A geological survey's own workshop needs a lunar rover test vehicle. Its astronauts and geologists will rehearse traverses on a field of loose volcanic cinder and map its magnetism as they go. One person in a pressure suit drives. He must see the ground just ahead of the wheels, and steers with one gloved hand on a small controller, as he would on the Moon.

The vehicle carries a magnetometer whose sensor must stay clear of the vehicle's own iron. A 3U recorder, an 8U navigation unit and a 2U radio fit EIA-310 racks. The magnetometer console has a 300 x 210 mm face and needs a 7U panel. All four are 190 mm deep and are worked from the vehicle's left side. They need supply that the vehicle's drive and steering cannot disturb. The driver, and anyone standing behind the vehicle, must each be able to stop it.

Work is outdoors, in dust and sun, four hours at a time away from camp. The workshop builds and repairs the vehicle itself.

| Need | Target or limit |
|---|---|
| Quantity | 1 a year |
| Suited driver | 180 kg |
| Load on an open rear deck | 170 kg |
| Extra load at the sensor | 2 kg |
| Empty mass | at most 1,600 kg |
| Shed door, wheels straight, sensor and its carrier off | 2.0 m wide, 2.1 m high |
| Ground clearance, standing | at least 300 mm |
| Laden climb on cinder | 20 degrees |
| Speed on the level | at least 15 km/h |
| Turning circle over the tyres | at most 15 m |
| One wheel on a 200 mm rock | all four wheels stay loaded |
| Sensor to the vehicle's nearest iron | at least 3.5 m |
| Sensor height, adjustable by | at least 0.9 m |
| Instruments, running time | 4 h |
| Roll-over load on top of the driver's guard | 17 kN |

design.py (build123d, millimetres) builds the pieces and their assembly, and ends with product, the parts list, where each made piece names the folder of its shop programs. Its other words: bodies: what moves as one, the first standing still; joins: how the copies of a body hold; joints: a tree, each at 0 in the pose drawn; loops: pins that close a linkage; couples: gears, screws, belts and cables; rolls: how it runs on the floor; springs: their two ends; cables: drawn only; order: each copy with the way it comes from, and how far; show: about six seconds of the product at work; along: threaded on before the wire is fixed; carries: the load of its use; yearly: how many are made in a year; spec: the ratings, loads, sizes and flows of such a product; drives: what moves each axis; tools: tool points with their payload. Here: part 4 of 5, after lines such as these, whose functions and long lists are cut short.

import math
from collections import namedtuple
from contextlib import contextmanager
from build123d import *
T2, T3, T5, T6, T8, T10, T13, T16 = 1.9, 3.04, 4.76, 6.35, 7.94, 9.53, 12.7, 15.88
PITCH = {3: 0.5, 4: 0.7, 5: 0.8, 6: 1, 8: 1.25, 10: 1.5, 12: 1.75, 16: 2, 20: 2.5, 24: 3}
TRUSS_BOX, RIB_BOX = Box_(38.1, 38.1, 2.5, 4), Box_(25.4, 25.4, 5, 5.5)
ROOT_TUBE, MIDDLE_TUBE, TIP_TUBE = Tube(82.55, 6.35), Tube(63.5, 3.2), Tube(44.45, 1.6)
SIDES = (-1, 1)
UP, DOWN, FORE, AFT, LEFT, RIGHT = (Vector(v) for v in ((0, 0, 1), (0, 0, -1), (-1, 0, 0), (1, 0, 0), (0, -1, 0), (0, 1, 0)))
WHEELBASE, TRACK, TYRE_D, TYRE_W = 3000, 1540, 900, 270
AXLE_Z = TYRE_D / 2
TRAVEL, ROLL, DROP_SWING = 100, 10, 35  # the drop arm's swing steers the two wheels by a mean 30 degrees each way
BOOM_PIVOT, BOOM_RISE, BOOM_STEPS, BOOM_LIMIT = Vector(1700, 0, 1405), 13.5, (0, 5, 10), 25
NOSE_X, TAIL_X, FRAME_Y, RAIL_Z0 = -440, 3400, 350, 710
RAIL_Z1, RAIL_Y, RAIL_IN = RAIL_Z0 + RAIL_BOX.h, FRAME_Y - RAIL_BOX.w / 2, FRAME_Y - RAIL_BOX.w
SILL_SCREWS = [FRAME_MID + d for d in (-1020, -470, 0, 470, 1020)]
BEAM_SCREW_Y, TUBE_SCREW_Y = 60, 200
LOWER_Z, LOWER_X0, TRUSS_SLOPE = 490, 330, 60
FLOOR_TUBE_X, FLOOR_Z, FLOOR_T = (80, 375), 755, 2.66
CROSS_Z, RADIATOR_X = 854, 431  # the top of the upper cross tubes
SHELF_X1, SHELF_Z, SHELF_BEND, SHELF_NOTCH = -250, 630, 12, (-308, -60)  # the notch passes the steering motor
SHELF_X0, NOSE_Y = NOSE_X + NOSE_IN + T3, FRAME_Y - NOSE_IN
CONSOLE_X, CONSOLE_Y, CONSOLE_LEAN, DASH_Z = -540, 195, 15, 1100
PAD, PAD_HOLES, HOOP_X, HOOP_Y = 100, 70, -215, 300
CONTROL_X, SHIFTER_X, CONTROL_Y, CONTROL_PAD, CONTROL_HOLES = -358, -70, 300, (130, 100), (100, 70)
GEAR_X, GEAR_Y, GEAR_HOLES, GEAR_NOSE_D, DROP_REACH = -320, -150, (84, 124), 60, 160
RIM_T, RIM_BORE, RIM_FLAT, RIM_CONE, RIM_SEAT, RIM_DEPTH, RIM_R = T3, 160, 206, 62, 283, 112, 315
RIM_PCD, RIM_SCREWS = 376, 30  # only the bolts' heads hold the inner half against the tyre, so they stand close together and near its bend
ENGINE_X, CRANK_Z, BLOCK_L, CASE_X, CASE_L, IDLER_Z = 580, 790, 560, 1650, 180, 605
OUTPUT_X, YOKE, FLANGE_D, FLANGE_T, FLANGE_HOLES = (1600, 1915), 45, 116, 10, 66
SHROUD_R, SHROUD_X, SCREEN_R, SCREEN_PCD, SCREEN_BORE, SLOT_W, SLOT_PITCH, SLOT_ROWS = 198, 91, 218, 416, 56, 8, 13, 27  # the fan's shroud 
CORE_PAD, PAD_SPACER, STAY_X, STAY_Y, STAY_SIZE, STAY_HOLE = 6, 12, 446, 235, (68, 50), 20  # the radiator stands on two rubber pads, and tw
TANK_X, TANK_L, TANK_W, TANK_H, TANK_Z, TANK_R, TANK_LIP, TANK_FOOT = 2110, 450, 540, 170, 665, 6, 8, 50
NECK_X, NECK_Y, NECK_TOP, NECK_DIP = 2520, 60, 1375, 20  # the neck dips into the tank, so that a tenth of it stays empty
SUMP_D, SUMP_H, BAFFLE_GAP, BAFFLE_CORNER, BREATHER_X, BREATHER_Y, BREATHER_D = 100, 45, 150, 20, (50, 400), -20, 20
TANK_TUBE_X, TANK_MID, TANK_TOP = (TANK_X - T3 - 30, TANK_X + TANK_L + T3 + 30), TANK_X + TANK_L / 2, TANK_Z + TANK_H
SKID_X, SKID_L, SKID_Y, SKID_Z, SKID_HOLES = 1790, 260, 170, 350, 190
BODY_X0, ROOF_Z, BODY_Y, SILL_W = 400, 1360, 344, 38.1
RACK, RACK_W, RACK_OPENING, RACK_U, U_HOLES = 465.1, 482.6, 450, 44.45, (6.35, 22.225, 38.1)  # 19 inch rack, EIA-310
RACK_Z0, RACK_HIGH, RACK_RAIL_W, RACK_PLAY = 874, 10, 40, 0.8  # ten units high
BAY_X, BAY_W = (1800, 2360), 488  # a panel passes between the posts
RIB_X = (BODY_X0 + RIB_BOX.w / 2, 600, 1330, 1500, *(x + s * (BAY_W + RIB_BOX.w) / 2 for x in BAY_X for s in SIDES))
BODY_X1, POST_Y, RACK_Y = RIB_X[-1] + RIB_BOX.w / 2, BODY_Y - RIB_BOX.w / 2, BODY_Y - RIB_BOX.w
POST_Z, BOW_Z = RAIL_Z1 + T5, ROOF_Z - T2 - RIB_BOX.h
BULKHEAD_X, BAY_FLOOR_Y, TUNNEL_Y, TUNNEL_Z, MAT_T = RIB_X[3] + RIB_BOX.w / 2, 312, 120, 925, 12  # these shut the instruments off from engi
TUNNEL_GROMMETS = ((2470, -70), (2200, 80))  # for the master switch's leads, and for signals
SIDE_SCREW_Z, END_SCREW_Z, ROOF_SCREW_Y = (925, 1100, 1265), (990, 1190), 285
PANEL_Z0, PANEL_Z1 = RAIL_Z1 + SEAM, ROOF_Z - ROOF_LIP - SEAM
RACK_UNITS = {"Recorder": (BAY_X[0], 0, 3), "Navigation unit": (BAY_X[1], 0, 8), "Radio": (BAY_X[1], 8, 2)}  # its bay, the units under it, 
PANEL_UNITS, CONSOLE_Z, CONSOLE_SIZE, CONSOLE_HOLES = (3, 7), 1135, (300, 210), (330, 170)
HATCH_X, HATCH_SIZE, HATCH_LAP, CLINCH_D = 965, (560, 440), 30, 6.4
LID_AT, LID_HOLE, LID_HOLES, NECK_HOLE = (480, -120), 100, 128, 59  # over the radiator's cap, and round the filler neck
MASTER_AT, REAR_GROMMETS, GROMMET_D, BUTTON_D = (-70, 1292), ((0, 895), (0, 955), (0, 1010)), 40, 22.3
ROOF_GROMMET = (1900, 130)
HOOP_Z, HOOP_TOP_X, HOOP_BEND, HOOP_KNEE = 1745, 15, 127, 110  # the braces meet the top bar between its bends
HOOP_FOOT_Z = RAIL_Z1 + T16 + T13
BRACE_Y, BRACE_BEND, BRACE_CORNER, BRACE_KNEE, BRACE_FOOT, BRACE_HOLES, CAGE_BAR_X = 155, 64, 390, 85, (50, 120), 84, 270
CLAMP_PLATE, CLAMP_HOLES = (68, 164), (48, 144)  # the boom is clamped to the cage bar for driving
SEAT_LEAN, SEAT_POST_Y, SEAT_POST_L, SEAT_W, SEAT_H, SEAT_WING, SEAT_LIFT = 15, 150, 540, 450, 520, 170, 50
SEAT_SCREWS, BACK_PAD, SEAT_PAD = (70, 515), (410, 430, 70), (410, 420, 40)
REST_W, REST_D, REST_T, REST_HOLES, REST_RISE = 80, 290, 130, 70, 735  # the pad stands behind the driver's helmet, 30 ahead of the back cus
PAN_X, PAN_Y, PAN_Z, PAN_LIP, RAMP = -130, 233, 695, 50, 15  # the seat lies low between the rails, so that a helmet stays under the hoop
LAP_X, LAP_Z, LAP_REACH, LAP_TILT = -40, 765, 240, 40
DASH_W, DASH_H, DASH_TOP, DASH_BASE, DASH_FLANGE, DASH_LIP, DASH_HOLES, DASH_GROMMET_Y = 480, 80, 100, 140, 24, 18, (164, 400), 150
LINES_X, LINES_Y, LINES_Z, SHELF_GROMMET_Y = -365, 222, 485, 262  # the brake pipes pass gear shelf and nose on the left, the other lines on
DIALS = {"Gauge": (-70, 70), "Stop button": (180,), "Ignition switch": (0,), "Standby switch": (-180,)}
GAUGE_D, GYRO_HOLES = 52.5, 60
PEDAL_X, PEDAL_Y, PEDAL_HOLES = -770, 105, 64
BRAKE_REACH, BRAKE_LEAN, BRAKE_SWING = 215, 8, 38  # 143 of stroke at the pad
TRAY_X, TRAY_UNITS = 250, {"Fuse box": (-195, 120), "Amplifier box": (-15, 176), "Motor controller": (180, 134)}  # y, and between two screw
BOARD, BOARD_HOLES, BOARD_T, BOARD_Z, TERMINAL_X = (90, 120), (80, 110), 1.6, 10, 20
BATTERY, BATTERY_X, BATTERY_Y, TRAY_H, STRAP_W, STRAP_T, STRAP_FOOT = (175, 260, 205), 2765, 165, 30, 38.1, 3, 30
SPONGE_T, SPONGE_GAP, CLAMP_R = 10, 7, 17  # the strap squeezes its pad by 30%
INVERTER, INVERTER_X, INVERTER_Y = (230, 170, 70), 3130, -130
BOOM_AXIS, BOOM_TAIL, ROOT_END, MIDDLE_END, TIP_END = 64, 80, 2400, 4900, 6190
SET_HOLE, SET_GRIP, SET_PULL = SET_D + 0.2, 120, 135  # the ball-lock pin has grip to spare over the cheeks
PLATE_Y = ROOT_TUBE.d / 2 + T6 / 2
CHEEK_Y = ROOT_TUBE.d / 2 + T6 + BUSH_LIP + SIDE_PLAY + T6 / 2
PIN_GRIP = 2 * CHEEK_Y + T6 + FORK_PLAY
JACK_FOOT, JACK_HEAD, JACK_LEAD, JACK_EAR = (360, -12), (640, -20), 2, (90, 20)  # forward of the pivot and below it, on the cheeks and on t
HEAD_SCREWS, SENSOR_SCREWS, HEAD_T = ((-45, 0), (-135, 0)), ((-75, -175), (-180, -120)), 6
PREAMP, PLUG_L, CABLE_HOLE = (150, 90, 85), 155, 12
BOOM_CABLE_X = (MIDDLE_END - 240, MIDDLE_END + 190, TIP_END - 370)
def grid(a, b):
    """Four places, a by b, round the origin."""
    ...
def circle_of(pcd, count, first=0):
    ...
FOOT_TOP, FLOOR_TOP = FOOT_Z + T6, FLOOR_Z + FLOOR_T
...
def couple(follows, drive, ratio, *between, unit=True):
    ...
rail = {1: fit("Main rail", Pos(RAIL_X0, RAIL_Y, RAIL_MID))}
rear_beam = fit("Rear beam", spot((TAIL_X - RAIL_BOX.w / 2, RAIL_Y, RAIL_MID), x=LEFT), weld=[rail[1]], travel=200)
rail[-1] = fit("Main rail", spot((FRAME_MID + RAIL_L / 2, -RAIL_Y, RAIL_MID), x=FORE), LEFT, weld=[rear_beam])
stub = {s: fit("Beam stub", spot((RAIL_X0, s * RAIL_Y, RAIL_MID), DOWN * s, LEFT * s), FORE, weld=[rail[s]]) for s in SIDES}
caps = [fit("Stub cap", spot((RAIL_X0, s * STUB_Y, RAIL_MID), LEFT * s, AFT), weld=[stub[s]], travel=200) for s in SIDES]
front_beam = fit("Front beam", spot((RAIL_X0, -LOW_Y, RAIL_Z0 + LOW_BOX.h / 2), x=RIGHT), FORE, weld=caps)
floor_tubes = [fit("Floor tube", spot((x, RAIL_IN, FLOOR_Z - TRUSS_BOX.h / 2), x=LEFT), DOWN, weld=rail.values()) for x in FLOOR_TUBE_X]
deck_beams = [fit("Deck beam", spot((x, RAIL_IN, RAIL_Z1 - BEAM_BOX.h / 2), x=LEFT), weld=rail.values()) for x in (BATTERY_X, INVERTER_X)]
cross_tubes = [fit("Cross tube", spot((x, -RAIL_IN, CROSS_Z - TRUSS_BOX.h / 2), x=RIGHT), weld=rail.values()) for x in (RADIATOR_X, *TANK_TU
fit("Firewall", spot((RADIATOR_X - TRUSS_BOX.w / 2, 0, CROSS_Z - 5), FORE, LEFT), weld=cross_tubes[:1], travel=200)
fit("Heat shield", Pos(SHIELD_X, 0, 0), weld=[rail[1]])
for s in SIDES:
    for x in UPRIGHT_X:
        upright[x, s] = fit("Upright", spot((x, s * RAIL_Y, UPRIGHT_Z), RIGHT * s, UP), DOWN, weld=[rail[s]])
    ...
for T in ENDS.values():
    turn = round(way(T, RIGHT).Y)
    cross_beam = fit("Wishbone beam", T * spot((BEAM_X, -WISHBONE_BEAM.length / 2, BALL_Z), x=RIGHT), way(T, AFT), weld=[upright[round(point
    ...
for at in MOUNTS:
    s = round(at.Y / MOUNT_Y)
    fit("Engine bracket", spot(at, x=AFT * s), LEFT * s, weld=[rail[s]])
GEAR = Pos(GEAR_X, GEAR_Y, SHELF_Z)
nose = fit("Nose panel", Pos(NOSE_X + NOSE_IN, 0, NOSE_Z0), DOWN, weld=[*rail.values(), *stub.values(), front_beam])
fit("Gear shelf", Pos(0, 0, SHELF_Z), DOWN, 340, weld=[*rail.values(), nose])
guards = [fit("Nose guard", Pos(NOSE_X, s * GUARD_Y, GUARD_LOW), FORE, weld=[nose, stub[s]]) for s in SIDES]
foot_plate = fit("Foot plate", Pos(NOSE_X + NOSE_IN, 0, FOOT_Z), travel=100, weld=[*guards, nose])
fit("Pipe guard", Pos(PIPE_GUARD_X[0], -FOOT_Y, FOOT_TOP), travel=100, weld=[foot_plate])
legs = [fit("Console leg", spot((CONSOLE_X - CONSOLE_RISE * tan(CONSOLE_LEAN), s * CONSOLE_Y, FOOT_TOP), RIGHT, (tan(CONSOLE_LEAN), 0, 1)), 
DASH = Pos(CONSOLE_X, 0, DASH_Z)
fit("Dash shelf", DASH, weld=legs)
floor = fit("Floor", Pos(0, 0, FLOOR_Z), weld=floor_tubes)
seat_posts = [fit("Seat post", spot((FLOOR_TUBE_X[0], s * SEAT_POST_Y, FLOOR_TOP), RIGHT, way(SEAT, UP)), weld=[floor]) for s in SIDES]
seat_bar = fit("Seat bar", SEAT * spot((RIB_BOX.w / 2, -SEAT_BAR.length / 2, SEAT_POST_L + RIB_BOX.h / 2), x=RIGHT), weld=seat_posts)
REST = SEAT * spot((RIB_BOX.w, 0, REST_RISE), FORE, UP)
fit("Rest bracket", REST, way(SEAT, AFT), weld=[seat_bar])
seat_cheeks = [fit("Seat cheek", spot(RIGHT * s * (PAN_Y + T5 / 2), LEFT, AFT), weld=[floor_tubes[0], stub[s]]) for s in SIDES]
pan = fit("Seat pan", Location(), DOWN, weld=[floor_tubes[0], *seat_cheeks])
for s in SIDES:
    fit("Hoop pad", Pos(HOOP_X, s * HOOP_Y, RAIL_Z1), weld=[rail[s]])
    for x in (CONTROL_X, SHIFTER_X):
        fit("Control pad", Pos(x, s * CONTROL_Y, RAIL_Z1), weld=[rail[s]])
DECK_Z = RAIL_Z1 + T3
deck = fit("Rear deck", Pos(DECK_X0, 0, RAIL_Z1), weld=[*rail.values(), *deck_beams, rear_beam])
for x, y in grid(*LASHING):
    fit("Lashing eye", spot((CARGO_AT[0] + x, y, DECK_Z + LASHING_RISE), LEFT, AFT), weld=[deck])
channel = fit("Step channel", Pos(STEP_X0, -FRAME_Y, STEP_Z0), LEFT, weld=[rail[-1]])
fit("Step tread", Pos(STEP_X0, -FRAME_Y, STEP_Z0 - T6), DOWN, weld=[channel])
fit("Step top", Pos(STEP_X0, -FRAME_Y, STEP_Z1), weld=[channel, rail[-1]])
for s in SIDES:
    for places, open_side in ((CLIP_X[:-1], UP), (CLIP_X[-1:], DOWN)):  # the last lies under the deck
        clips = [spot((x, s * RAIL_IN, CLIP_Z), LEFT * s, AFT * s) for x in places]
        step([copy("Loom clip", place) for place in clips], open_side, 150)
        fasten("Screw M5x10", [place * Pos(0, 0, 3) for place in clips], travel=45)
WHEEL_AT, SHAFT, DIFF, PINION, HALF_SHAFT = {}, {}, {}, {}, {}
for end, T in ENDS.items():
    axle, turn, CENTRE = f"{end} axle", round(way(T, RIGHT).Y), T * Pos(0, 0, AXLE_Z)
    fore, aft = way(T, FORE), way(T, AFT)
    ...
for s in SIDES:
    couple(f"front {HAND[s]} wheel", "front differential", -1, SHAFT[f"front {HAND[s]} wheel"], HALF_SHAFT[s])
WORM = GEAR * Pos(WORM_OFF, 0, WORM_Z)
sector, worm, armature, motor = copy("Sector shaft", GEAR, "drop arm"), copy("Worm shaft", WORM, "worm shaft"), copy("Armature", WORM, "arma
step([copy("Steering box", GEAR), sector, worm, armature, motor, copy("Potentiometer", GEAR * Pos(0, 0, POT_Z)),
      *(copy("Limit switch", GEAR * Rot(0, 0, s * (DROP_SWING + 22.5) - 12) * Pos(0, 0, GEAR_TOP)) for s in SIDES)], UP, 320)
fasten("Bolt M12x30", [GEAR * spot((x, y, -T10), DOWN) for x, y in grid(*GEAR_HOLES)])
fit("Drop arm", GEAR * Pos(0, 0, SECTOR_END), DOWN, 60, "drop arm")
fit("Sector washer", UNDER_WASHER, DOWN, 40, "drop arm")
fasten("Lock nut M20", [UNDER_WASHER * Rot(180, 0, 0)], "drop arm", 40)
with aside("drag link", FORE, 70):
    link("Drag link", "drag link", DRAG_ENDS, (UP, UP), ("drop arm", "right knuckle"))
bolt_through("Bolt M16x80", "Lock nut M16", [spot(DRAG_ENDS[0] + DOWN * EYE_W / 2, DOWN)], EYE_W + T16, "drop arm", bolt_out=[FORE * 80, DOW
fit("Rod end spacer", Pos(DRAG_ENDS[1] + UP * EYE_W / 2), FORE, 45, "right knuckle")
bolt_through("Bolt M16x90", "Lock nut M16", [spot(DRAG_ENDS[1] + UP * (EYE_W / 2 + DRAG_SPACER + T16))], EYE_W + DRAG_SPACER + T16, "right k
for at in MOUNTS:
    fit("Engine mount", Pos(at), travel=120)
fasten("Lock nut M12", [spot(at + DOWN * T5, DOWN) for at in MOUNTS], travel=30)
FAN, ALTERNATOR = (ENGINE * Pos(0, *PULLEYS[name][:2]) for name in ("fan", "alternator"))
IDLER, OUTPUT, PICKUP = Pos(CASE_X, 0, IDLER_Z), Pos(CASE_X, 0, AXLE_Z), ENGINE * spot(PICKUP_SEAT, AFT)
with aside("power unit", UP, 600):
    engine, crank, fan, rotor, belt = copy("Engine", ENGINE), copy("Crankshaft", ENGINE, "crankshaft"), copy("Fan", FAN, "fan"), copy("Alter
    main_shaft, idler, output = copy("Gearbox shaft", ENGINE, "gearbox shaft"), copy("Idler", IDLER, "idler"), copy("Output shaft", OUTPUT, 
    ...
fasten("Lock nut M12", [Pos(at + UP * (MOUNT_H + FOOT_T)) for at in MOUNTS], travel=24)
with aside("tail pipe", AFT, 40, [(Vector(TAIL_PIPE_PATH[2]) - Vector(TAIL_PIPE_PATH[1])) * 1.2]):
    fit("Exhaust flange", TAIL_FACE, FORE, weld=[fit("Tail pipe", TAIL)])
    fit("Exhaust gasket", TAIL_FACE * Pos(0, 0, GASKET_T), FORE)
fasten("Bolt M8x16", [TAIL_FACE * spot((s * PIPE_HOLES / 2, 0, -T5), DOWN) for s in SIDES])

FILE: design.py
for end, x, length, out in zip(ENDS, OUTPUT_X, SHAFT_L, (FORE, AFT)):
    NEAR = spot(Vector(x, 0, AXLE_Z) + out * YOKE, UP, out)
    FAR = NEAR * Pos(length, 0, 0) * Rot(0, 0, 180)
    yokes = copy("Flange yoke", NEAR, "transfer output"), copy("Flange yoke", FAR, f"{end} pinion")
    crosses = copy("Cross", NEAR, f"{end} inner cross"), copy("Cross", FAR, f"{end} outer cross")
    step([*yokes, *crosses, copy("Slip yoke", NEAR, f"{end} slip yoke"), copy(f"{end.title()} shaft", NEAR, f"{end} shaft")], DOWN, 150)
    for place, body in ((NEAR, "transfer output"), (FAR, f"{end} pinion")):
        for s in SIDES:
            fasten("Bolt M10x20", [place * spot(at, AFT, RIGHT) for at in flange_holes(FLANGE_T - YOKE) if at[1] * s > 0], body, out=[way(place, RIGHT * s) * 60, DOWN * 300])
    joint(f"{end} inner cross", "hinge", "transfer output", NEAR.position, RIGHT)
    joint(f"{end} slip yoke", "hinge", f"{end} inner cross", NEAR.position, UP)
    joint(f"{end} shaft", "turn-slide", f"{end} slip yoke", point(NEAR, 130, 0, 0), AFT)
    joint(f"{end} outer cross", "hinge", f"{end} shaft", FAR.position, UP)
    for s in SIDES:
        ball_loop(f"{end} outer cross", f"{end} pinion", point(FAR, 0, s * 35, 0))
    if end == "rear":
        couple("transfer output", "rear pinion", 1, crosses[1], yokes[1], unit=False)
    else:
        couple("front pinion", "transfer output", 1, yokes[1], crosses[1], unit=False)
sleeves("Frame sleeve", [(x, s * TUBE_SCREW_Y, CROSS_Z) for x in (RADIATOR_X, *TANK_TUBE_X) for s in SIDES], UP)
sleeves("Frame sleeve", [(SKID_X + x, y, LOWER_Z - TRUSS_BOX.h / 2) for x, y in grid(SKID_HOLES, 2 * RAIL_Y)], DOWN)
fit("Skid plate", Pos(SKID_X, 0, SKID_Z), DOWN)

for s in SIDES:
    bolt_through("Bolt M6x50", "Lock nut M6", [spot((SKID_X + k * SKID_HOLES / 2, s * RAIL_Y, LOWER_Z - TRUSS_BOX.h / 2 - T3), DOWN) for k in SIDES], T3 + TRUSS_BOX.h)
RADIATOR = Pos(RADIATOR_X, 0, CROSS_Z)
for at in CORE_FEET:
    step([copy(name, RADIATOR * Pos(at.X, at.Y, 0)) for name in ("Radiator pad", "Pad spacer")], UP, 20)
fit("Radiator", RADIATOR, FORE, 80)
UNDER_RAIL = [DOWN * 115, RIGHT * 800]
fasten("Bolt M6x55", [RADIATOR * spot((at.X, at.Y, -TRUSS_BOX.h), DOWN) for at in CORE_FEET], out=UNDER_RAIL)
for s in SIDES:
    fit("Fan guard", RADIATOR * spot((SHROUD_X, 0, FAN_Z), AFT, RIGHT * s), RIGHT * s, 300)
    fasten("Screw M5x10", [RADIATOR * spot(at + AFT * T2, AFT) for at in SHROUD_BOSSES if at.Y * s > 0], out=[RIGHT * s * 300])
with aside("fuel tank", UP, 250):
    TANK = Pos(TANK_X, 0, TANK_Z + TANK_H / 2)
    bottom = fit("Tank bottom", TANK * Rot(180, 0, 0))
    fit("Sump", Pos(TANK_MID, 0, TANK_Z), DOWN, weld=[bottom])
    for s in SIDES:
        fit("Tank baffle", TANK * spot(AFT * (TANK_L + s * BAFFLE_GAP) / 2, AFT, RIGHT), weld=[bottom])
    top = fit("Tank top", TANK, weld=[bottom])
    fit("Tank end", Pos(TANK_X, 0, TANK_Z), FORE, weld=[bottom, top])
    fit("Tank end", Pos(TANK_X + TANK_L, 0, TANK_Z) * Rot(0, 0, 180), AFT, weld=[bottom, top])
    neck = fit("Filler neck", spot((NECK_X, NECK_Y, TANK_TOP - NECK_DIP), AFT, UP), weld=[top])
    fit("Filler collar", Pos(NECK_X, NECK_Y, NECK_TOP), weld=[neck])
    fit("Fuel pickup", Pos(TANK_MID, 0, TANK_TOP), travel=220, weld=[top])
    for x in BREATHER_X:
        fit("Breather", Pos(TANK_X + x, BREATHER_Y, TANK_TOP), weld=[top])
bolt_through("Bolt M6x50", "Lock nut M6", [Pos(x, s * TUBE_SCREW_Y, CROSS_Z + T3) for x in TANK_TUBE_X for s in SIDES], T3 + TRUSS_BOX.h, out=UNDER_RAIL)

# ---------------------------------------------------------------- electrics and driver's station
UNDER_FLOOR = [DOWN * 50, RIGHT * 800]
for name, (y, apart) in TRAY_UNITS.items():
    fit(name, Pos(TRAY_X, y, FLOOR_TOP))
    bolt_through("Screw M5x16", "Lock nut M5", [Pos(TRAY_X, y + s * apart / 2, FLOOR_TOP + 4) for s in SIDES], 4 + FLOOR_T, out=UNDER_FLOOR)
FUSES, AMPLIFIER, DRIVER = (Pos(TRAY_X, y, FLOOR_TOP) for y, _ in TRAY_UNITS.values())
BEHIND_SEAT = [UP * 100, RIGHT * 800]
fasten("Gland", [AMPLIFIER * spot((AMP_BOX[0] / 2, y, GLAND_Z), AFT) for y in GLAND_Y], travel=12)
fasten("Gland nut", [AMPLIFIER * spot((AMP_BOX[0] / 2 - AMP_WALL, y, GLAND_Z), FORE) for y in GLAND_Y], travel=10, out=BEHIND_SEAT)
fit("Amplifier board", AMPLIFIER * Pos(0, 0, BOARD_Z), travel=60, out=BEHIND_SEAT)
fasten("Screw M3x6", [AMPLIFIER * Pos(x, y, BOARD_Z + BOARD_T) for x, y in grid(*BOARD_HOLES)], travel=60, out=BEHIND_SEAT)
fit("Amplifier lid", AMPLIFIER * Pos(0, 0, AMP_BOX[2]), travel=60)
fasten("Screw M4x12", [AMPLIFIER * Pos(x, y, AMP_BOX[2] + AMP_WALL) for x, y in grid(*AMP_PILLARS)], out=BEHIND_SEAT)

for s in SIDES:
    fit("Grommet", spot((SHELF_X0, s * LINES_Y, LINES_Z), AFT), AFT, 30)
    fit("Thick grommet", Pos(LINES_X, s * SHELF_GROMMET_Y, SHELF_Z), UP, 30)
fit("Grommet", DASH * Pos(0, DASH_GROMMET_Y, 0), UP, 30)
fit("Gear cover", Location(), travel=170)
fasten("Screw M5x10", [Pos(at) for at in BEAM_SCREWS])
bolt_through("Screw M5x16", "Lock nut M5", [at * Pos(0, 0, T3) for at in LIP_SCREWS], 2 * T3, out=[DOWN * 15, RIGHT * 1000])
for s, base, name, swing in ((-1, "Master cylinder", "brake pedal", BRAKE_SWING), (1, "Throttle base", "throttle pedal", 15)):
    PEDAL = Pos(PEDAL_X, s * PEDAL_Y, FOOT_TOP)
    pair = [copy(base, PEDAL), copy(name.capitalize(), PEDAL * Pos(PEDAL_PIVOT), name)]
    step(pair, UP, 100)
    fasten("Screw M6x12", [PEDAL * Pos(0, k * PEDAL_HOLES / 2, 5) for k in SIDES])
    joint(name, "hinge", "frame", point(PEDAL, PEDAL_PIVOT), LEFT, range=[0, swing], holds_by=pair)  # a pedal keeps no setting: its own spring returns it
CONTROL = {}
for x, s, base, name, z, axis, swing in ((CONTROL_X, -1, "Lever base", "parking lever", LEVER_Z, RIGHT, [0, 30]), (CONTROL_X, 1, "Stick box", "steering stick", STICK_Z, FORE, [-DROP_SWING, DROP_SWING]),
                                         (SHIFTER_X, -1, "Selector gate", "gear selector", SHIFTER_Z, RIGHT, [-SHIFT_SWING, SHIFT_SWING]),
                                         (SHIFTER_X, 1, "Transfer gate", "transfer lever", SHIFTER_Z, RIGHT, [-SHIFT_SWING, SHIFT_SWING])):
    BASE = CONTROL[name] = Pos(x, s * CONTROL_Y, RAIL_Z1 + T8)
    pair = [copy(base, BASE), copy(name.capitalize(), BASE * Pos(0, 0, z), name)]
    step(pair, UP, 100)
    fasten("Screw M6x12", [BASE * Pos(u, v, 5) for u, v in grid(*CONTROL_HOLES)])
    joint(name, "hinge", "frame", point(BASE, 0, 0, z), axis, range=swing, holds_by=pair)  # the levers have a ratchet or detents; the stick keeps no setting and springs to the middle

with aside("dashboard", UP, 100):
    fit("Dashboard", DASH)
    for name, places in DIALS.items():
        for y in places:
            FACE = DASH * dash_face(y)
            fit(name, FACE, way(FACE, UP), 60)
            fasten("Gauge ring" if name == "Gauge" else "Panel nut", [FACE * Pos(0, 0, -T2) * Rot(180, 0, 0)], travel=30)
    GYRO = DASH * Pos((DASH_TOP - DASH_BASE) / 2, 0, DASH_H)
    fit("Gyrocompass", GYRO)
    fasten("Screw M5x10", [GYRO * spot((x, y, -T2), DOWN) for x, y in grid(GYRO_HOLES, GYRO_HOLES)])
bolt_through("Screw M5x12", "Lock nut M5", [DASH * Pos(x, y, T2) for x, y in grid(*DASH_HOLES)], T2 + T3)

join("glue", fit("Seat cushion", Location(), UP, 200), pan)
back = fit("Seat back", SEAT, way(SEAT, FORE), 80, out=[UP * 20, FORE * 260, UP * 700])
bolt_through("Screw M6x40", "Lock nut M6", [SEAT * spot((-T3, s * SEAT_POST_Y, z), FORE) for s in SIDES for z in SEAT_SCREWS], T3 + RIB_BOX.w, out=[way(SEAT, UP) * 150, RIGHT * 800])
join("glue", fit("Back cushion", SEAT * spot((-T3, 0, sum(SEAT_SCREWS) / 2), FORE, UP), way(SEAT, FORE), 140), back)
LAP = Pos(LAP_X, 0, LAP_Z)
fit("Lap belt", LAP * Rot(0, LAP_TILT, 0), UP + FORE, 250)
for s in SIDES:
    bolt_through("Bolt M10x25", "Lock nut M10", [LAP * spot(RIGHT * s * (PAN_Y - 2), LEFT * s)], 2 + T5, out=[DOWN * 90, RIGHT * s * 800], bolt_out=[LEFT * s * 40, UP * 1000])
fit("Helmet rest", REST, way(REST, UP))
fasten("Screw M6x20", [REST * spot((s * REST_HOLES / 2, 0, -T8), DOWN) for s in SIDES])

# ---------------------------------------------------------------- body
KNOBS = {"Recorder": ("Recorder knob", [(x, 930) for x in (-150, -70, 10, 120)]), "Navigation unit": ("Navigation dial", [(-90, 1090), (30, 1100), (-25, 1020), (-30, 925)]),
         "Radio": ("Radio knob", [(x, 1295) for x in (-170, -110, -50, 10)])}
CONSOLE_KNOBS = [(-85, 55), (0, 60), (0, -55)]
with aside("body frame", UP, 650):
    sill = {s: fit("Sill", spot((BODY_X0, s * (BODY_Y - SILL_W / 2), RAIL_Z1 + T5 / 2), UP * s, AFT)) for s in SIDES}
    bay_floor = fit("Bay floor", Location(), weld=sill.values())
    posts, bows = {}, {}
    for x in RIB_X:
        posts[x] = [fit("Corner post" if x in (RIB_X[0], RIB_X[-1]) else "Post", spot((x, s * POST_Y, POST_Z), FORE * s, UP), weld=[sill[s]]) for s in SIDES]
        bows[x] = fit("Boom bow" if x in BASE_RIBS else "Brace bow" if x == RIB_X[1] else "Bow", spot((x, -BODY_Y, BOW_Z + RIB_BOX.h / 2), x=RIGHT), weld=posts[x])
    WALL = spot(AFT * BULKHEAD_X, AFT, RIGHT)
    bulkhead = fit("Bulkhead", WALL, UP, 520, weld=[*posts[RIB_X[3]], bows[RIB_X[3]], bay_floor])
    for (x, s), rib in zip(((x, s) for x in BAY_X for s in SIDES), RIB_X[4:]):
        fit("Rack rail", spot((x + s * RACK / 2, T5 / 2 - RACK_Y, RACK_Z0), LEFT * s, AFT * s), RIGHT, weld=posts[rib][:1])
    for s in SIDES:
        fit("Radiator stay", Pos(STAY_X, s * STAY_Y, BOW_Z), DOWN, weld=[bows[RIB_X[0]]])
        fit("Stay grommet", Pos(STAY_X, s * STAY_Y, BOW_Z), travel=60)
    join("glue", fit("Heat mat", WALL, FORE, 100), bulkhead)
    for x, y in TUNNEL_GROMMETS:
        fit("Thin grommet", Pos(x, y, TUNNEL_Z + T2), travel=30)
fasten("Cap screw M5x12", [Pos(x, s * RAIL_Y, POST_Z) for x in SILL_SCREWS for s in SIDES])
fit("Neck grommet", Pos(NECK_X, NECK_Y, TUNNEL_Z + T2), travel=520)
RACK_FACE = {}
for name, (x, under, units) in RACK_UNITS.items():  # each goes in from the left, and is held by four screws
    FACE = RACK_FACE[name] = spot((x, -RACK_Y, RACK_Z0 + under * RACK_U), LEFT, AFT)
    step([copy(name, FACE), *(copy(KNOBS[name][0], FACE * Pos(u, z - FACE.position.Z, 3)) for u, z in KNOBS[name][1])], LEFT, 260)
    fasten("Screw M5x10", [FACE * Pos(u, v, 3) for u, v in rack_screws(units)])
FACE = RACK_FACE["Magnetometer console"] = spot((BAY_X[0], -RACK_Y, CONSOLE_Z), LEFT, AFT)
with aside("magnetometer panel", LEFT, 260):
    fit("Rack panel", FACE, LEFT)
    step([copy("Magnetometer console", FACE), *(copy("Console knob", FACE * Pos(u, v, 24)) for u, v in CONSOLE_KNOBS)], RIGHT, 60)
    fasten("Screw M5x10", [FACE * Pos(u, v, T3) for u, v in grid(*CONSOLE_HOLES)])
fasten("Screw M5x10", [FACE * Pos(u, PANEL_FOOT + v, T3) for u, v in rack_screws(PANEL_UNITS[1])])
with aside("rear panel", AFT + UP, 45):
    REAR = spot((BODY_X1, 0, PANEL_Z0), AFT, RIGHT)
    fit("Rear panel", REAR, AFT)
    MASTER = REAR * Pos(MASTER_AT[0], MASTER_AT[1] - PANEL_Z0, T2)
    fit("Master switch", MASTER, AFT, 60)
    fasten("Panel nut", [MASTER * spot(DOWN * T2, DOWN)], travel=50)
    for y, z in REAR_GROMMETS:
        fit("Thin grommet", REAR * Pos(y, z - PANEL_Z0, T2), AFT, 30)
fasten("Screw M5x10", [spot((BODY_X1 + T2, s * POST_Y, z), AFT) for s in SIDES for z in END_SCREW_Z])
fit("Front panel", spot((BODY_X0 - T2, 0, PANEL_Z0), AFT, RIGHT), FORE, 60)
fasten("Screw M5x10", [spot((BODY_X0 - T2, s * POST_Y, z), FORE) for s in SIDES for z in END_SCREW_Z])
sleeves("Bow sleeve", [(x, y, ROOF_Z - T2) for x, y in BRACE_BOLTS + BASE_BOLTS], UP)
with aside("front roof", UP, 120):
    roof = fit("Front roof", Pos(0, 0, ROOF_Z))
    for nut in fasten("Clinch nut M5", [spot((x, y, ROOF_Z - T2), DOWN) for x, y in CLINCH_NUTS], travel=10):
        join("press", nut, roof)
fit("Rear roof", Pos(0, 0, ROOF_Z), travel=120)
fit("Thin grommet", Pos(*ROOF_GROMMET, ROOF_Z), travel=30)
fit("Neck grommet", Pos(NECK_X, NECK_Y, ROOF_Z), travel=60)
fasten("Screw M5x10", [Pos(x, s * ROOF_SCREW_Y, ROOF_Z) for x in RIB_X for s in SIDES])
fit("Filler cap", Pos(NECK_X, NECK_Y, NECK_TOP), travel=40)

# ---------------------------------------------------------------- rear deck
BATTERIES = [spot((BATTERY_X, s * BATTERY_Y, DECK_Z + T2)) for s in SIDES]
UNDER_DECK = [DOWN * 170, AFT * 800]
for side, place, fuse in zip(SIDES, BATTERIES, ("Starter fuse", "Instrument fuse")):
    fit("Battery tray", place * Pos(0, 0, -T2))
    battery = fit("Battery", place)
    with aside(f"{HAND[side]} battery strap", UP, 250):
        strap = fit("Battery strap", place)
        join("glue", fit("Battery pad", place * Pos(0, 0, BATTERY[2] + SPONGE_GAP), DOWN, 250), strap)
    bolt_through("Screw M6x16", "Lock nut M6", [place * Pos(s * STRAP_HOLES / 2, 0, STRAP_T) for s in SIDES], STRAP_T + T2 + T3, out=UNDER_DECK)
    for pole, at in zip(SIDES, TERMINALS):  # on both batteries the right post is plus
        join("clamp", fit(fuse if pole > 0 else "Battery clamp", place * Pos(Vector(at) + DOWN * 9), travel=30), battery)
fit("Inverter", spot((INVERTER_X, INVERTER_Y, DECK_Z), x=RIGHT))
bolt_through("Screw M6x16", "Lock nut M6", [Pos(INVERTER_X + s * (INVERTER[0] / 2 + 12), INVERTER_Y, DECK_Z + 4) for s in SIDES], 4 + T3, out=UNDER_DECK)
STOP = spot((TAIL_X, 0, RAIL_MID), AFT, UP)
fit("Rear stop button", STOP, AFT)
fasten("Screw M5x10", [STOP * Pos(0, s * BEAM_SCREW_Y, 4) for s in SIDES])

# ---------------------------------------------------------------- cage
with aside("cage", UP, 200):
    hoop = fit("Hoop", Pos(HOOP_X, 0, HOOP_FOOT_Z))
    braces = [fit("Brace", Pos(HOOP_TOP_X, -BRACE_Y, HOOP_Z), AFT, weld=[hoop])]
    bar = fit("Cage bar", spot((CAGE_BAR_X, COPE_BACK - BRACE_Y, HOOP_Z), AFT, RIGHT), RIGHT, weld=braces)
    braces.append(fit("Brace", Pos(HOOP_TOP_X, BRACE_Y, HOOP_Z), AFT, 280, weld=[hoop, bar]))
    for s, brace in zip(SIDES, braces):
        fit("Hoop foot", Pos(HOOP_X, s * HOOP_Y, RAIL_Z1 + T16), DOWN, weld=[hoop])
        fit("Brace foot", Pos(RIB_X[1], s * BRACE_Y, ROOF_Z), DOWN, weld=[brace])
    CLAMP = BOOM * Pos(CAGE_BAR_AT.X, 0, BOOM_AXIS)
    fit("Clamp plate", CLAMP * Pos(0, 0, -SADDLE_H), weld=[bar])
for s in SIDES:
    for k in SIDES:  # the legs lean over the rear bolts, so each pair comes in from the side
        fasten("Bolt M10x25", [Pos(HOOP_X + k * PAD_HOLES / 2, s * HOOP_Y + j * PAD_HOLES / 2, HOOP_FOOT_Z) for j in SIDES], out=[AFT * k * 20, RIGHT * s * 800])
BOW_GRIP, OPEN_SIDE = T6 + T2 + RIB_BOX.h, [AFT * 90, RIGHT * 700]
bolt_through("Bolt M8x45", "Lock nut M8", [Pos(x, y, ROOF_Z + T6) for x, y in BRACE_BOLTS], BOW_GRIP, out=OPEN_SIDE)

# ---------------------------------------------------------------- boom
with aside("boom base", UP, 100):
    base = fit("Boom base", Pos(sum(BASE_RIBS) / 2, 0, ROOF_Z))
    cheeks = [fit("Boom cheek", spot(BOOM_PIVOT + RIGHT * s * CHEEK_Y, RIGHT, FORE), weld=[base]) for s in SIDES]
bolt_through("Bolt M8x45", "Lock nut M8", [Pos(x, y, ROOF_Z + T6) for x, y in BASE_BOLTS], BOW_GRIP, out=OPEN_SIDE)
fit("Hatch", Pos(HATCH_X, 0, ROOF_Z), travel=60)
fit("Radiator lid", Pos(*LID_AT, ROOF_Z), travel=60)
fasten("Screw M5x10", [Pos(x, y, ROOF_Z + T2) for x, y in CLINCH_NUTS])
for s, names in ((-1, ("Left panel", "Front bay cover", "Rear bay cover")), (1, ("Right panel",))):
    for name in names:
        fit(name, spot((BODY_X0, s * (BODY_Y + T2 / 2) + T2 / 2, PANEL_Z0), LEFT, AFT), RIGHT * s, 60)
    fasten("Screw M5x10", [spot((x, s * (BODY_Y + T2), z), RIGHT * s) for x in RIB_X for z in SIDE_SCREW_Z])
TUBE, OUTWARD, BOOM_UP = BOOM * Pos(0, 0, BOOM_AXIS), way(BOOM, AFT), way(BOOM, UP)
HEAD = TUBE * spot(AFT * TIP_END, LEFT, AFT)
with aside("boom", BOOM_UP, 200):
    root = fit("Root tube", TUBE * Pos(-BOOM_TAIL, 0, 0), body="boom")
    plates = [fit("Angle plate", BOOM * spot(LEFT * s * PLATE_Y, LEFT, AFT), RIGHT * s, body="boom", weld=[root]) for s in SIDES]
    for s, plate in zip(SIDES, plates):
        join("press", fit("Pivot bush", spot(BOOM_PIVOT + RIGHT * s * (PLATE_Y + T6 / 2), RIGHT * s), RIGHT * s, 30, "boom"), plate)
    JACK_TOP = point(BOOM, JACK_HEAD[0], 0, JACK_HEAD[1])
    for s in SIDES:
        fit("Jack ear", spot(JACK_TOP + RIGHT * s * PLATE_Y, RIGHT, OUTWARD), RIGHT * s, body="boom", weld=[root])
    boom_clamp = [copy("Clamp saddle", CLAMP), copy("Clamp cap", CLAMP, "boom clamp")]
    step(boom_clamp, OUTWARD, ROOT_END - round(CAGE_BAR_AT.X) + 40)
    fit("Root sleeve", TUBE * spot(AFT * ROOT_END, AFT, RIGHT), OUTWARD, 200, "boom")
    fit("Middle tube", TUBE * Pos(MIDDLE_START, 0, 0), OUTWARD, 200, "boom")
    bolt_through("Boom bolt M8x100", "Boom nut M8", [TUBE * spot((x, ROOT_TUBE.d / 2, 0), RIGHT) for x in ROOT_BOLTS], ROOT_TUBE.d, "boom")
    fit("Tip sleeve", TUBE * spot(AFT * MIDDLE_END, AFT, UP), OUTWARD, 200, "boom")
    fit("Tip tube", TUBE * Pos(TIP_START, 0, 0), OUTWARD, 200, "boom")
    for x, tube in zip(BOOM_CABLE_X, (MIDDLE_TUBE, TIP_TUBE, TIP_TUBE)):
        fit("Cable bush" if tube == MIDDLE_TUBE else "Thin cable bush", TUBE * spot((x, 0, -tube.d / 2), DOWN), -BOOM_UP, 20, "boom")
    fit("Preamplifier", TUBE * Pos(sum(TIP_BOLTS) / 2, 0, -MIDDLE_TUBE.d / 2), -BOOM_UP, 50, "boom")
    fasten("Brass screw M6x80", [TUBE * Pos(x, 0, MIDDLE_TUBE.d / 2) for x in TIP_BOLTS], "boom")
    fit("Tip plug", TUBE * spot(AFT * TIP_END, AFT, RIGHT), OUTWARD, 200, "boom")
    fit("Sensor", HEAD, -BOOM_UP, 50, "boom")
    for s in SIDES:
        fit("Sensor cheek", HEAD * Pos(0, 0, s * (TIP_TUBE.d + HEAD_T) / 2), RIGHT * s, 50, "boom")
    bolt_through("Brass screw M6x65", "Brass nut M6", [HEAD * spot((x, y, -TIP_TUBE.d / 2 - HEAD_T), DOWN) for x, y in HEAD_SCREWS + SENSOR_SCREWS], TIP_TUBE.d + 2 * HEAD_T, "boom")
bolt_through("Screw M6x20", "Lock nut M6", [CLAMP * Pos(x, y, 5 - SADDLE_H) for x, y in grid(*CLAMP_HOLES)], 5 + T6, out=[BOOM_UP * -60, RIGHT * 800])
JACK_AT = BOOM_PIVOT + Vector(-JACK_FOOT[0], 0, JACK_FOOT[1])
JACK = spot(JACK_AT, (JACK_TOP - JACK_AT).cross(LEFT), JACK_TOP - JACK_AT)
barrel, jack_screw, handwheel = copy("Jack barrel", JACK, "jack"), copy("Jack screw", JACK, "jack screw"), copy("Jack wheel", JACK, "jack wheel")
step([barrel, jack_screw, handwheel], FORE * 3 + DOWN * 0.1, 120)
PIVOT = spot(BOOM_PIVOT + LEFT * (CHEEK_Y + T6 / 2), LEFT)
for PIN in (PIVOT, Pos(JACK_AT - BOOM_PIVOT) * PIVOT):
    fit("Pivot pin", PIN, LEFT, 150)
    fit("Pivot washer", PIN * spot(DOWN * PIN_GRIP, DOWN), RIGHT, 30)
    fasten("Pivot nut", [PIN * spot(DOWN * (PIN_GRIP + WASHER[12][2]), DOWN)], travel=30)
bolt_through("Jack bolt M12x120", "Pivot nut", [spot(JACK_TOP + LEFT * (PLATE_Y + T6 / 2), LEFT)], 2 * PLATE_Y + T6, "boom")
SETTING = Pos(-SET_AT[0], 0, SET_AT[1]) * PIVOT
setting_pin = fit("Setting pin", SETTING, LEFT, 150, "setting pin")
# For driving the boom lies clamped on the cage. Standing, the jack lifts it with 80 N at the handwheel, and holds it while the pin is moved.
joint("setting pin", "slide", "frame", SETTING.position, LEFT, range=[0, SET_PULL], comes_out=True)
joint("boom clamp", "hinge", "frame", point(CLAMP, CLAMP_HINGE), -OUTWARD, range=[0, CLAMP_OPEN], holds_by=boom_clamp)
joint("boom", "hinge", "frame", BOOM_PIVOT, RIGHT)
joint("jack", "hinge", "frame", JACK_AT, RIGHT)
joint("jack screw", "slide", "jack", point(JACK, JACK_NUT[0], 0, 0), way(JACK, AFT), range=[0, jack_stroke(BOOM_LIMIT)], after={"setting pin": SET_PULL, "boom clamp": CLAMP_OPEN}, holds_by=[jack_screw, handwheel])
joint("jack wheel", "hinge", "jack", point(JACK, JACK_NUT[0], 0, 0), way(JACK, AFT))
couple("jack wheel", "jack screw", 360 / JACK_LEAD, handwheel, jack_screw)
LOOPS.append({"between": ["jack screw", "boom"], "at": JACK_TOP, "axis": RIGHT})

# ---------------------------------------------------------------- wheels
TYRES = {}
for wheel, W in WHEEL_AT.items():
    out, DISC = way(W, UP), W * Pos(0, 0, DISC_Z)
    with aside(wheel, out, 300):
        TYRES[wheel] = fit("Tyre", spot(point(DISC, 0, 0, -RIM_T), RIGHT, UP), body=wheel)
        for HALF, stopper in ((DISC * Pos(0, 0, -2 * RIM_T) * Rot(180, 0, 0), "Rim plug"), (DISC, "Tyre valve")):
            fit("Rim half", HALF, way(HALF, UP), 200, wheel)
            fit(stopper, HALF * spot(VALVE_AT, VALVE_WAY), way(HALF, VALVE_WAY), 15, wheel)
        fit("Wheel disc", DISC, out, 150, wheel)
        fasten("Bolt M8x16", [DISC * spot((x, y, -2 * RIM_T), DOWN) for x, y in circle_of(RIM_PCD, RIM_SCREWS)], wheel)
    fasten("Wheel nut", [DISC * Pos(x, y, T10) for x, y in STUD_PLACES], wheel, 30)


# ================================================================ cables, hoses and pipes
CABLES = []
LANE_Y, FLOOR_LANE_Y = RAIL_IN - 9, RAIL_IN - 20  # the battery's cables and the rear brake pipe run along the left rail, most others along the right
RED, SHEATH, GREY, PIPE_LOOK = "red rubber", "black rubber", "grey rubber", "steel"


def cable(d, finish, *corners):
    """Straight runs between corners, rounded to 4 d; a corner is a point on the frame, or (body, point)."""
    bodies, points = zip(*[(c[0], Vector(c[1])) if isinstance(c[0] if isinstance(c, tuple) else 0, str) else ("frame", Vector(c)) for c in corners])
    through, last = [], len(points) - 2
    for k, (a, b) in enumerate(zip(points, points[1:])):
        along, room = (b - a).normalized(), (b - a).length / (2.1 if 0 < k < last else 1.1)
        back = min(4 * d + 4, room)
        through += [[bodies[k], a + along * back * (k > 0), along], [bodies[k + 1], b - along * back * (k < last), along]]
    CABLES.append({"d": d, "finish": finish, "through": through})


def on(body, place, *points):
    return [(body, point(place, p)) for p in points]


def lane(side, z, x0, x1, y=LANE_Y):
    return (x0, side * y, z), (x1, side * y, z)


def post(side, pole):
    """The battery on that side; pole -1 is its left post."""
    return point(BATTERIES[side > 0], TERMINALS[pole > 0]) + DOWN * 9


def socket(name, k):
    return point(RACK_FACE[name], *SOCKETS[name][k], -RACK_DEPTH - SOCKET_L)


def to_nose(side, u, v, z):
    """From that side's lane at height z down through the gear shelf and forward through the nose; u, v is the place in each grommet."""
    x, shelf_y, nose_y = LINES_X + u, side * (SHELF_GROMMET_Y + v), side * (LINES_Y + v)
    return [(-200, side * LANE_Y, z), (x, shelf_y, z), (x, shelf_y, SHELF_Z - 70), (x, nose_y, LINES_Z - u), (NOSE_X - 60, nose_y, LINES_Z - u)]


def to_dash(u, v):
    """Up behind the console's right leg and through the dash shelf."""
    return [(CONSOLE_X - 120 + u, LINES_Y + v, LINES_Z), (CONSOLE_X + u, CONSOLE_Y + v, DASH_Z - 130), (CONSOLE_X + u, DASH_GROMMET_Y + v, DASH_Z - 50), (CONSOLE_X + u, DASH_GROMMET_Y + v, DASH_Z + 35)]


def dial(y, out=0):
    return point(DASH * dash_face(y), 0, 0, -26 - out)


def from_tunnel(y, side, z, lane_y=LANE_Y):
    """Out of the tunnel ahead of the tank, and into a lane."""
    return [(2030, y, IN_TUNNEL), (2030, y, z), (2030, side * lane_y, z)]


IN_TUNNEL, LOW_GROMMET, HIGH_GROMMET = (z for _, z in REAR_GROMMETS)
(MASTER_X, MASTER_Y), (SIGNAL_X, SIGNAL_Y) = TUNNEL_GROMMETS
FUSE_X, FUSE_Y, FUSE_Z = (TRAY_X - 65, TRAY_X + 65), FUSES.position.Y, FLOOR_TOP + 22
DRIVER_X, DRIVER_Y = (TRAY_X - CONTROLLER[0] / 2, TRAY_X + CONTROLLER[0] / 2), DRIVER.position.Y
SWITCH_BACK, SOLENOID = Vector(BODY_X1 + T2 - 26, *MASTER_AT), point(ENGINE, 495, -190, 52)
POST_X, POST_TOP = post(-1, 1).X, post(-1, 1).Z

# drive supply, 35 mm2
cable(11, RED, post(-1, 1) + RIGHT * CLAMP_R, (POST_X, -5, POST_TOP), (POST_X, -5, HIGH_GROMMET), (2550, -5, HIGH_GROMMET), (2550, MASTER_AT[0], MASTER_AT[1] - 6), SWITCH_BACK + DOWN * 6)
cable(11, RED, SWITCH_BACK + UP * 6, (MASTER_X, MASTER_Y, MASTER_AT[1] + 6), (MASTER_X, MASTER_Y, IN_TUNNEL - 15), (MASTER_X - 100, MASTER_Y, IN_TUNNEL - 15), *from_tunnel(MASTER_Y, -1, 786), (1170, -LANE_Y, 786),
      (SOLENOID.X, -LANE_Y, SOLENOID.Z), SOLENOID + LEFT * 24)
cable(11, SHEATH, post(-1, -1) + AFT * CLAMP_R, (POST_X + 70, post(-1, -1).Y, POST_TOP + 20), (POST_X + 70, -14, POST_TOP + 20), (POST_X + 70, -14, IN_TUNNEL), (2600, 0, IN_TUNNEL), (2540, -50, IN_TUNNEL),
      *from_tunnel(-50, -1, 798), (990, -LANE_Y, 798), (920, -LANE_Y, 880), point(ENGINE, 340, -130, 50))
cable(11, RED, SOLENOID + FORE * 55, (960, SOLENOID.Y, SOLENOID.Z + 10), (900, -240, 875), (660, -240, 875), (540, -232, FUSE_Z), (FUSE_X[1], -232, FUSE_Z))
cable(11, SHEATH, point(ENGINE, 100, -130, -18), point(ENGINE, 100, -175, -18), (540, -218, FUSE_Z - 8), (FUSE_X[1], -218, FUSE_Z - 8))
cable(4, SHEATH, SOLENOID + Vector(-55, 0, 14), (960, SOLENOID.Y, SOLENOID.Z + 24), (900, -226, 885), (660, -226, 885), (540, -220, FUSE_Z + 12), (FUSE_X[1], -220, FUSE_Z + 12))  # the solenoid's lead
cable(8, SHEATH, point(ALTERNATOR, 120, 0, 0), point(ALTERNATOR, 165, 0, 0), (745, -210, 900), (620, -210, 860), (540, -204, FUSE_Z), (FUSE_X[1], -204, FUSE_Z))
cable(5, SHEATH, point(ENGINE, 288, -178, 252), (810, -190, 1040), (810, -190, 885), (620, -190, 860), (540, -192, FUSE_Z), (FUSE_X[1], -192, FUSE_Z))  # ignition
for k, x in enumerate(CYLINDERS):
    cable(6, RED, point(ENGINE, 312 + 12 * k, -195, 285), point(ENGINE, 312 + 12 * k, -218, 345), point(ENGINE, x, -205, 352), point(ENGINE, x, -145, 330))  # plug leads

# stop circuit: the rear button, and the master switch's auxiliary contact
cable(5, SHEATH, point(STOP, -30, 0, 20), (TAIL_X + 20, 0, RAIL_Z0 - 15), (TAIL_X - 80, 0, RAIL_Z0 - 15), (TAIL_X - 80, -250, 785), *lane(-1, 785, TAIL_X - 130, 2720), *lane(-1, 808, 2620, 440),
      (380, -236, FUSE_Z + 14), (FUSE_X[1], -236, FUSE_Z + 14))
cable(4, SHEATH, SWITCH_BACK + LEFT * 9, (MASTER_X, MASTER_Y - 9, MASTER_AT[1]), (MASTER_X, MASTER_Y - 9, IN_TUNNEL), *from_tunnel(MASTER_Y - 9, -1, 794, FLOOR_LANE_Y), (440, -FLOOR_LANE_Y, 794),
      (380, -229, FUSE_Z + 14), (FUSE_X[1], -229, FUSE_Z + 14))

# steering; the motor's leads are 25 mm2
GLANDS = [point(AMPLIFIER, 0, y, GLAND_Z) for y in GLAND_Y]

BOARD_ENDS = [(point(AMPLIFIER, TERMINAL_X + 5, y, BOARD_Z + 7), point(AMPLIFIER, TERMINAL_X + 18, y, BOARD_Z + 7), gland + AFT * 44) for y, gland in zip(GLAND_Y, GLANDS)]
POT = point(GEAR, -20, 0, POT_Z + 9)
for k, (stud, colour) in enumerate(zip(MAIN_STUDS, (RED, SHEATH))):
    start, finish, z = point(FUSES, stud), point(DRIVER, stud.X, -stud.Y, stud.Z), 767 + 11 * k
    cable(10, colour, start, start + UP * 55, finish + UP * 55, finish)
    cable(10, colour, (DRIVER_X[0], DRIVER_Y + 35, z), (135, DRIVER_Y + 35, z), *lane(1, z, 90, WORM.position.X - 11 + 22 * k, FLOOR_LANE_Y + 2),
          point(WORM, 22 * k - 11, FLOOR_LANE_Y + 2 - GEAR_Y, 0), point(WORM, 22 * k - 11, MOTOR_Y, 0))
cable(5, SHEATH, (FUSE_X[0], FUSE_Y + 35, FUSE_Z), (150, FUSE_Y + 35, FUSE_Z), (150, DRIVER_Y - 35, FUSE_Z), (DRIVER_X[0], DRIVER_Y - 35, FUSE_Z))  # key, standby switch and lamp
cable(5, SHEATH, *BOARD_ENDS[0], GLANDS[0] + AFT * 120, (TRAY_X + 120, FUSE_Y + 35, FUSE_Z), (FUSE_X[1], FUSE_Y + 35, FUSE_Z))
cable(5, GREY, *BOARD_ENDS[1], GLANDS[1] + AFT * 148, (TRAY_X + 148, FLOOR_LANE_Y, 795), (-279, FLOOR_LANE_Y, 795), (-279, FLOOR_LANE_Y, 900), (CONTROL_X + 38, FLOOR_LANE_Y, 900))
cable(5, GREY, *BOARD_ENDS[2], GLANDS[2] + AFT * 134, (TRAY_X + 134, FLOOR_LANE_Y, 788), (-330, FLOOR_LANE_Y, 788), (-330, FLOOR_LANE_Y, 695), (-330, 100, 695), (-378, -60, POT.Z), (-378, POT.Y, POT.Z), POT)
cable(5, GREY, *BOARD_ENDS[3], GLANDS[3] + AFT * 120, (TRAY_X + 120, DRIVER_Y - 35, FUSE_Z), (DRIVER_X[1], DRIVER_Y - 35, FUSE_Z))
for k, switch in enumerate(PLACES["Limit switch"]):
    top, x, z = point(switch, 38, 7, 16), -337 - 6 * k, 801 + 6 * k
    cable(4, GREY, (DRIVER_X[0], DRIVER_Y + 15, FUSE_Z + 6 * k), (135, DRIVER_Y + 15, z), *lane(1, z, 90, x, FLOOR_LANE_Y), (x, FLOOR_LANE_Y, 702), (x, 100, 702),
          (x - 20, -60, top.Z + 20), (x - 20, top.Y, top.Z + 20), top + UP * 20, top)

# dashboard
cable(8, SHEATH, (FUSE_X[0], FUSE_Y + 15, FUSE_Z + 10), (135, FUSE_Y + 15, FUSE_Z + 10), (135, 150, 818), (90, LANE_Y, 818), *to_nose(1, 0, 0, 818), *to_dash(0, 0), (CONSOLE_X - 15, 0, DASH_Z + 20), dial(0))
for y in (*DIALS["Gauge"], *DIALS["Stop button"], *DIALS["Standby switch"]):
    cable(3, SHEATH, dial(0) + UP * 7, dial(0, 20) + UP * 7, dial(y, 20) + UP * 7, dial(y) + UP * 7)

# instruments; each lead has a loop, so that its unit can be drawn out and unplugged
CONVERTER = Vector(INVERTER_X - INVERTER[0] / 2, INVERTER_Y, DECK_Z + 30)
for pole, colour in ((-1, SHEATH), (1, RED)):
    start = post(1, pole)
    cable(6, colour, start + AFT * CLAMP_R, (POST_X + 50, start.Y + 15 * -pole, POST_TOP + 12), (2882, start.Y, POST_TOP + 12), (2895, start.Y, CONVERTER.Z + 50), (2895, INVERTER_Y + 50 + 10 * pole, CONVERTER.Z),
          CONVERTER + RIGHT * (50 + 10 * pole))
NAV, LOOP = "Navigation unit", RIGHT * 130
cable(8, GREY, CONVERTER + RIGHT * 20, (2930, INVERTER_Y + 20, CONVERTER.Z), (2880, 14, LOW_GROMMET), (2690, 8, LOW_GROMMET), (socket(NAV, 0).X, 8, LOW_GROMMET), socket(NAV, 0))
for start, finish in ((socket(NAV, 1), socket("Radio", 0)), (socket(NAV, 2), socket("Recorder", 0)), (socket(NAV, 3), socket("Magnetometer console", 0)), (socket("Magnetometer console", 1), socket("Recorder", 1))):
    cable(6, GREY, start, start + LOOP, finish + LOOP, finish)
cable(4, GREY, point(PICKUP, 0, 0, 58), point(PICKUP, 0, 0, 130), (CASE_X + CASE_L + 130, SIGNAL_Y - 6, 760), (CASE_X + CASE_L + 130, SIGNAL_Y - 6, IN_TUNNEL), (SIGNAL_X, SIGNAL_Y - 6, IN_TUNNEL),
      (SIGNAL_X, SIGNAL_Y - 6, socket(NAV, 4).Z), socket(NAV, 4) + LOOP, socket(NAV, 4))
cable(6, GREY, socket(NAV, 5), socket(NAV, 5) + LOOP, (SIGNAL_X, SIGNAL_Y + 5, socket(NAV, 5).Z), (SIGNAL_X, SIGNAL_Y + 5, IN_TUNNEL), *from_tunnel(SIGNAL_Y + 5, 1, 784), *to_nose(1, 9, 0, 784), *to_dash(10, 0),
      (GYRO.position.X - 8, 0, DASH_Z + 45), GYRO.position + UP * 8)
COUNTER_Y = DIALS["Gauge"][1]
cable(3, GREY, point(GYRO, 0, 7, 8), point(GYRO, 0, 7, -25), dial(COUNTER_Y, 20) + DOWN * 7, dial(COUNTER_Y) + DOWN * 7)  # the distance count

IN_TUBE, SOCKET_Z, PREAMP_X = 13, -MIDDLE_TUBE.d / 2 - PREAMP[2] / 2, sum(TIP_BOLTS) / 2
x0, x1, x2 = BOOM_CABLE_X
cable(6, SHEATH, socket("Magnetometer console", 2), socket("Magnetometer console", 2) + LOOP, (*ROOF_GROMMET, 1220), (*ROOF_GROMMET, ROOF_Z + 110), (ROOF_GROMMET[0] + 20, 0, ROOF_Z + 100),
      *on("boom", TUBE, (-BOOM_TAIL - 50, 0, IN_TUBE), (x0, 0, IN_TUBE), (x0, 0, SOCKET_Z), (PREAMP_X - PREAMP[0] / 2 - 18, 0, SOCKET_Z)))
cable(6, SHEATH, *on("boom", TUBE, (PREAMP_X + PREAMP[0] / 2 + 18, 0, SOCKET_Z), (x1 - 90, 0, SOCKET_Z), (x1, 0, -55), (x1, 0, 8), (x2, 0, 8), (x2, 0, -60),
                     (TIP_END - 100, 0, -235), (TIP_END - 20, 0, -245), (TIP_END + 25, 0, -200), (TIP_END + 15, 0, -150), (TIP_END - 18, 0, -150)))

# controls
THROTTLE, CYLINDER = (Vector(PEDAL_X, s * PEDAL_Y, FOOT_TOP) for s in (1, -1))
cable(5, SHEATH, point(ENGINE, 245, 150, 400), (740, 150, 1190), (720, LANE_Y, 1000), (720, LANE_Y, 800), *to_nose(1, -9, 0, 800), (PEDAL_X + 130, LINES_Y, THROTTLE.Z + 6), (PEDAL_X + 70, PEDAL_Y, THROTTLE.Z + 4),
      THROTTLE + Vector(20, 0, 3))
SELECTOR, RANGE = (point(CONTROL[name], SHIFT_CABLE) for name in ("gear selector", "transfer lever"))
cable(7, SHEATH, SELECTOR, SELECTOR + AFT * 90, (130, -FLOOR_LANE_Y, 860), *lane(-1, 785, 180, ENGINE_X + 590, FLOOR_LANE_Y), point(ENGINE, SHIFT_STOP + FORE * 70), point(ENGINE, SHIFT_STOP))  # with the neutral switch's leads
cable(7, SHEATH, RANGE, RANGE + AFT * 90, (130, LANE_Y, 860), *lane(1, 792, 180, 2050), (2050, RANGE_STOP.Y, CRANK_Z + RANGE_STOP.Z), point(ENGINE, RANGE_STOP))
cable(6, SHEATH, (CONTROL_X + 27, -CONTROL_Y + 8, RAIL_Z1 + 28), (-279, -FLOOR_LANE_Y, RAIL_Z1 + 28), *lane(-1, 776, -279, 1900, FLOOR_LANE_Y), (1900, -200, 600), (CASE_X + CASE_L + 60, -130, AXLE_Z + 80),
      (CASE_X + CASE_L, -70, AXLE_Z + 80))

# brakes: two circuits of 4.76 mm pipe, each under the pipe guard to a tee between the rails, and a hose from each rail to its wheel
under, outside = RAIL_Z0 - 5, FRAME_Y + 25
for k, (end, x) in enumerate((("front", -220), ("rear", WHEELBASE + 220))):
    u, outlet = 14 * k - 7, CYLINDER + Vector(-5 - 25 * k, -73, 30)
    tee = Vector(x, -200, RAIL_Z0 + 25) if k else Vector(LINES_X + u, -SHELF_GROMMET_Y, RAIL_Z0 - 25)
    trunk = [*to_nose(-1, u, 0, 775)[::-1], (x - 40, -LANE_Y, 775), (x, tee.Y, 775)] if k else to_nose(-1, u, 0, 0)[:1:-1]
    cable(4.76, PIPE_LOOK, outlet, (outlet.X, -LINES_Y, LINES_Z - u), *trunk, tee)
    for s in SIDES:
        carrier, W = f"{HAND[s]} knuckle" if end == "front" else "rear axle", WHEEL_AT[f"{end} {HAND[s]} wheel"]
        branch = [(x, s * 260, tee.Z), (x, s * 280, under)] if k else [(NOSE_X + 30, tee.Y, tee.Z), (NOSE_X + 30, s * (RAIL_IN - 2), tee.Z), (x, s * (RAIL_IN - 2), under)]
        cable(4.76, PIPE_LOOK, tee, *branch, (x, s * outside, under), (x, s * outside, under + 60))
        cable(9, SHEATH, (x, s * outside, under + 60), (x, s * outside, under + 130), (W.position.X + 30 * (2 * k - 1), s * 490, under + 130), (W.position.X, s * 540, 640), *on(carrier, W, (130, 0, -100), (130, 0, 0)))

# fuel and cooling
cable(10, SHEATH, (TANK_MID, 0, TANK_TOP + 22), (TANK_MID, 0, IN_TUNNEL + 10), (TANK_MID - 100, 40, IN_TUNNEL + 10), (1930, 40, IN_TUNNEL + 10), (1800, -70, IN_TUNNEL + 10), (1440, -70, IN_TUNNEL + 10),
      (1280, -125, CRANK_Z + 190), point(ENGINE, 508, -125, 190))
FRONT_VALVE, REAR_VALVE = (Vector(TANK_X + x, BREATHER_Y, TANK_TOP + 34) for x in BREATHER_X)
cable(10, SHEATH, REAR_VALVE + FORE * 25, FRONT_VALVE + AFT * 25)
cable(10, SHEATH, FRONT_VALVE + FORE * 25, (2010, BREATHER_Y, FRONT_VALVE.Z), (2010, BREATHER_Y, 740), (2050, -270, 690), (2050, -270, 530))  # the tank breathes low down, far from exhaust and batteries
cable(6, PIPE_LOOK, point(ENGINE, 480, -125, 218), point(ENGINE, 480, -125, 270), point(ENGINE, 580, -125, 270), point(ENGINE, 580, 136, 400), point(ENGINE, 315, 136, 400))
cable(30, SHEATH, (RADIATOR_X + CORE_BACK, 215, CROSS_Z + 428), (ENGINE_X + 22, 215, CROSS_Z + 428), point(ENGINE, 22, 17, 392))
cable(30, SHEATH, (RADIATOR_X + CORE_BACK, 240, CROSS_Z + 28), (ENGINE_X + 70, 240, CROSS_Z + 28), point(ENGINE, 70, 95, 190))


# ================================================================ product
STEEL, STRONG, SHEET_AL, BAR_AL = "mild steel S235", "structural steel S355", "aluminium 5052-H32", "aluminium 6061-T6"
WHITE, BLACK, CREAM, PALE_GREY = "white paint", "#1d1d1f paint", "#f0ecd8 paint", "#b9b4a2 paint"


def made(material, finish, names):
    return {name: {"folder": name.lower().replace(" ", "_"), "material": material, "finish": finish} for name in names.split(", ")}


def thread(d, start, along, length, male=False, pitch=None):
    return {"male": male, "d": d, "pitch": pitch or PITCH[d], "from": Vector(start), "to": Vector(start) + along * length}


def unit(name, material, finish, **parts):
    """Bought pieces of one name: each gives its grams, or (grams, what differs)."""
    parts = {key.replace("_", " "): v if isinstance(v, tuple) else (v, {}) for key, v in parts.items()}
    return {key: {"bought": name, "material": material, "finish": finish, "grams": grams, **more} for key, (grams, more) in parts.items()}


def tapped(*threads, **more):
    return {"threads": list(threads), **more}


BRIGHT, SEAL, RUBBER = {"finish": "steel"}, {"finish": "black rubber"}, {"material": "rubber", "finish": "black rubber"}
PALE, DARK = {"finish": "#e8e4d4 plastic", "material": "bakelite"}, {"finish": "black plastic", "material": "bakelite"}
PANEL_BARREL = lambda d, length: thread(d, (0, 0, 0), DOWN, length, True, 1.5)

PIECES = {
    **made(STEEL, WHITE, "Main rail, Front beam, Beam stub, Stub cap, Rear beam, Lower rail, Truss strut, Upright, Floor tube, Deck beam, Cross tube, Wishbone beam, Ball lug, Tower lug, Tower cap, "
           "Panhard hanger, Engine bracket, Gear shelf, Nose panel, Nose guard, Foot plate, Pipe guard, Console leg, Dash shelf, Floor, Seat post, Seat bar, Seat pan, Seat cheek, Firewall, Heat shield, "
           "Hoop pad, Control pad, Rear deck, Lashing eye, Step channel, Step tread, Step top, Sill, Post, Corner post, Rack rail, Bow, Brace bow, Boom bow, Bulkhead, Bay floor, Radiator stay, "
           "Brace, Cage bar, Clamp plate, Brace foot, Rest bracket"),
    **made(STRONG, WHITE, "Hoop, Hoop foot"),
    **made(STRONG, PALE_GREY, "Arm ear, Heel plate, Wishbone arm, Apex plate, Damper lug, Panhard ear, Panhard cap"),
    **made(STRONG, BLACK, "Panhard rod, Tie rod, Drag link, Steering arm, Drop arm"),
    **made(STEEL, "zinc steel", "Frame sleeve, Bow sleeve"),
    **made(STRONG, "#f3f0e0 paint", "Rim half"),
    **made(STRONG, "#b3202c paint", "Wheel disc"),
    **made("stainless steel 304", "stainless steel", "Down pipe, Tail pipe, Exhaust flange"),
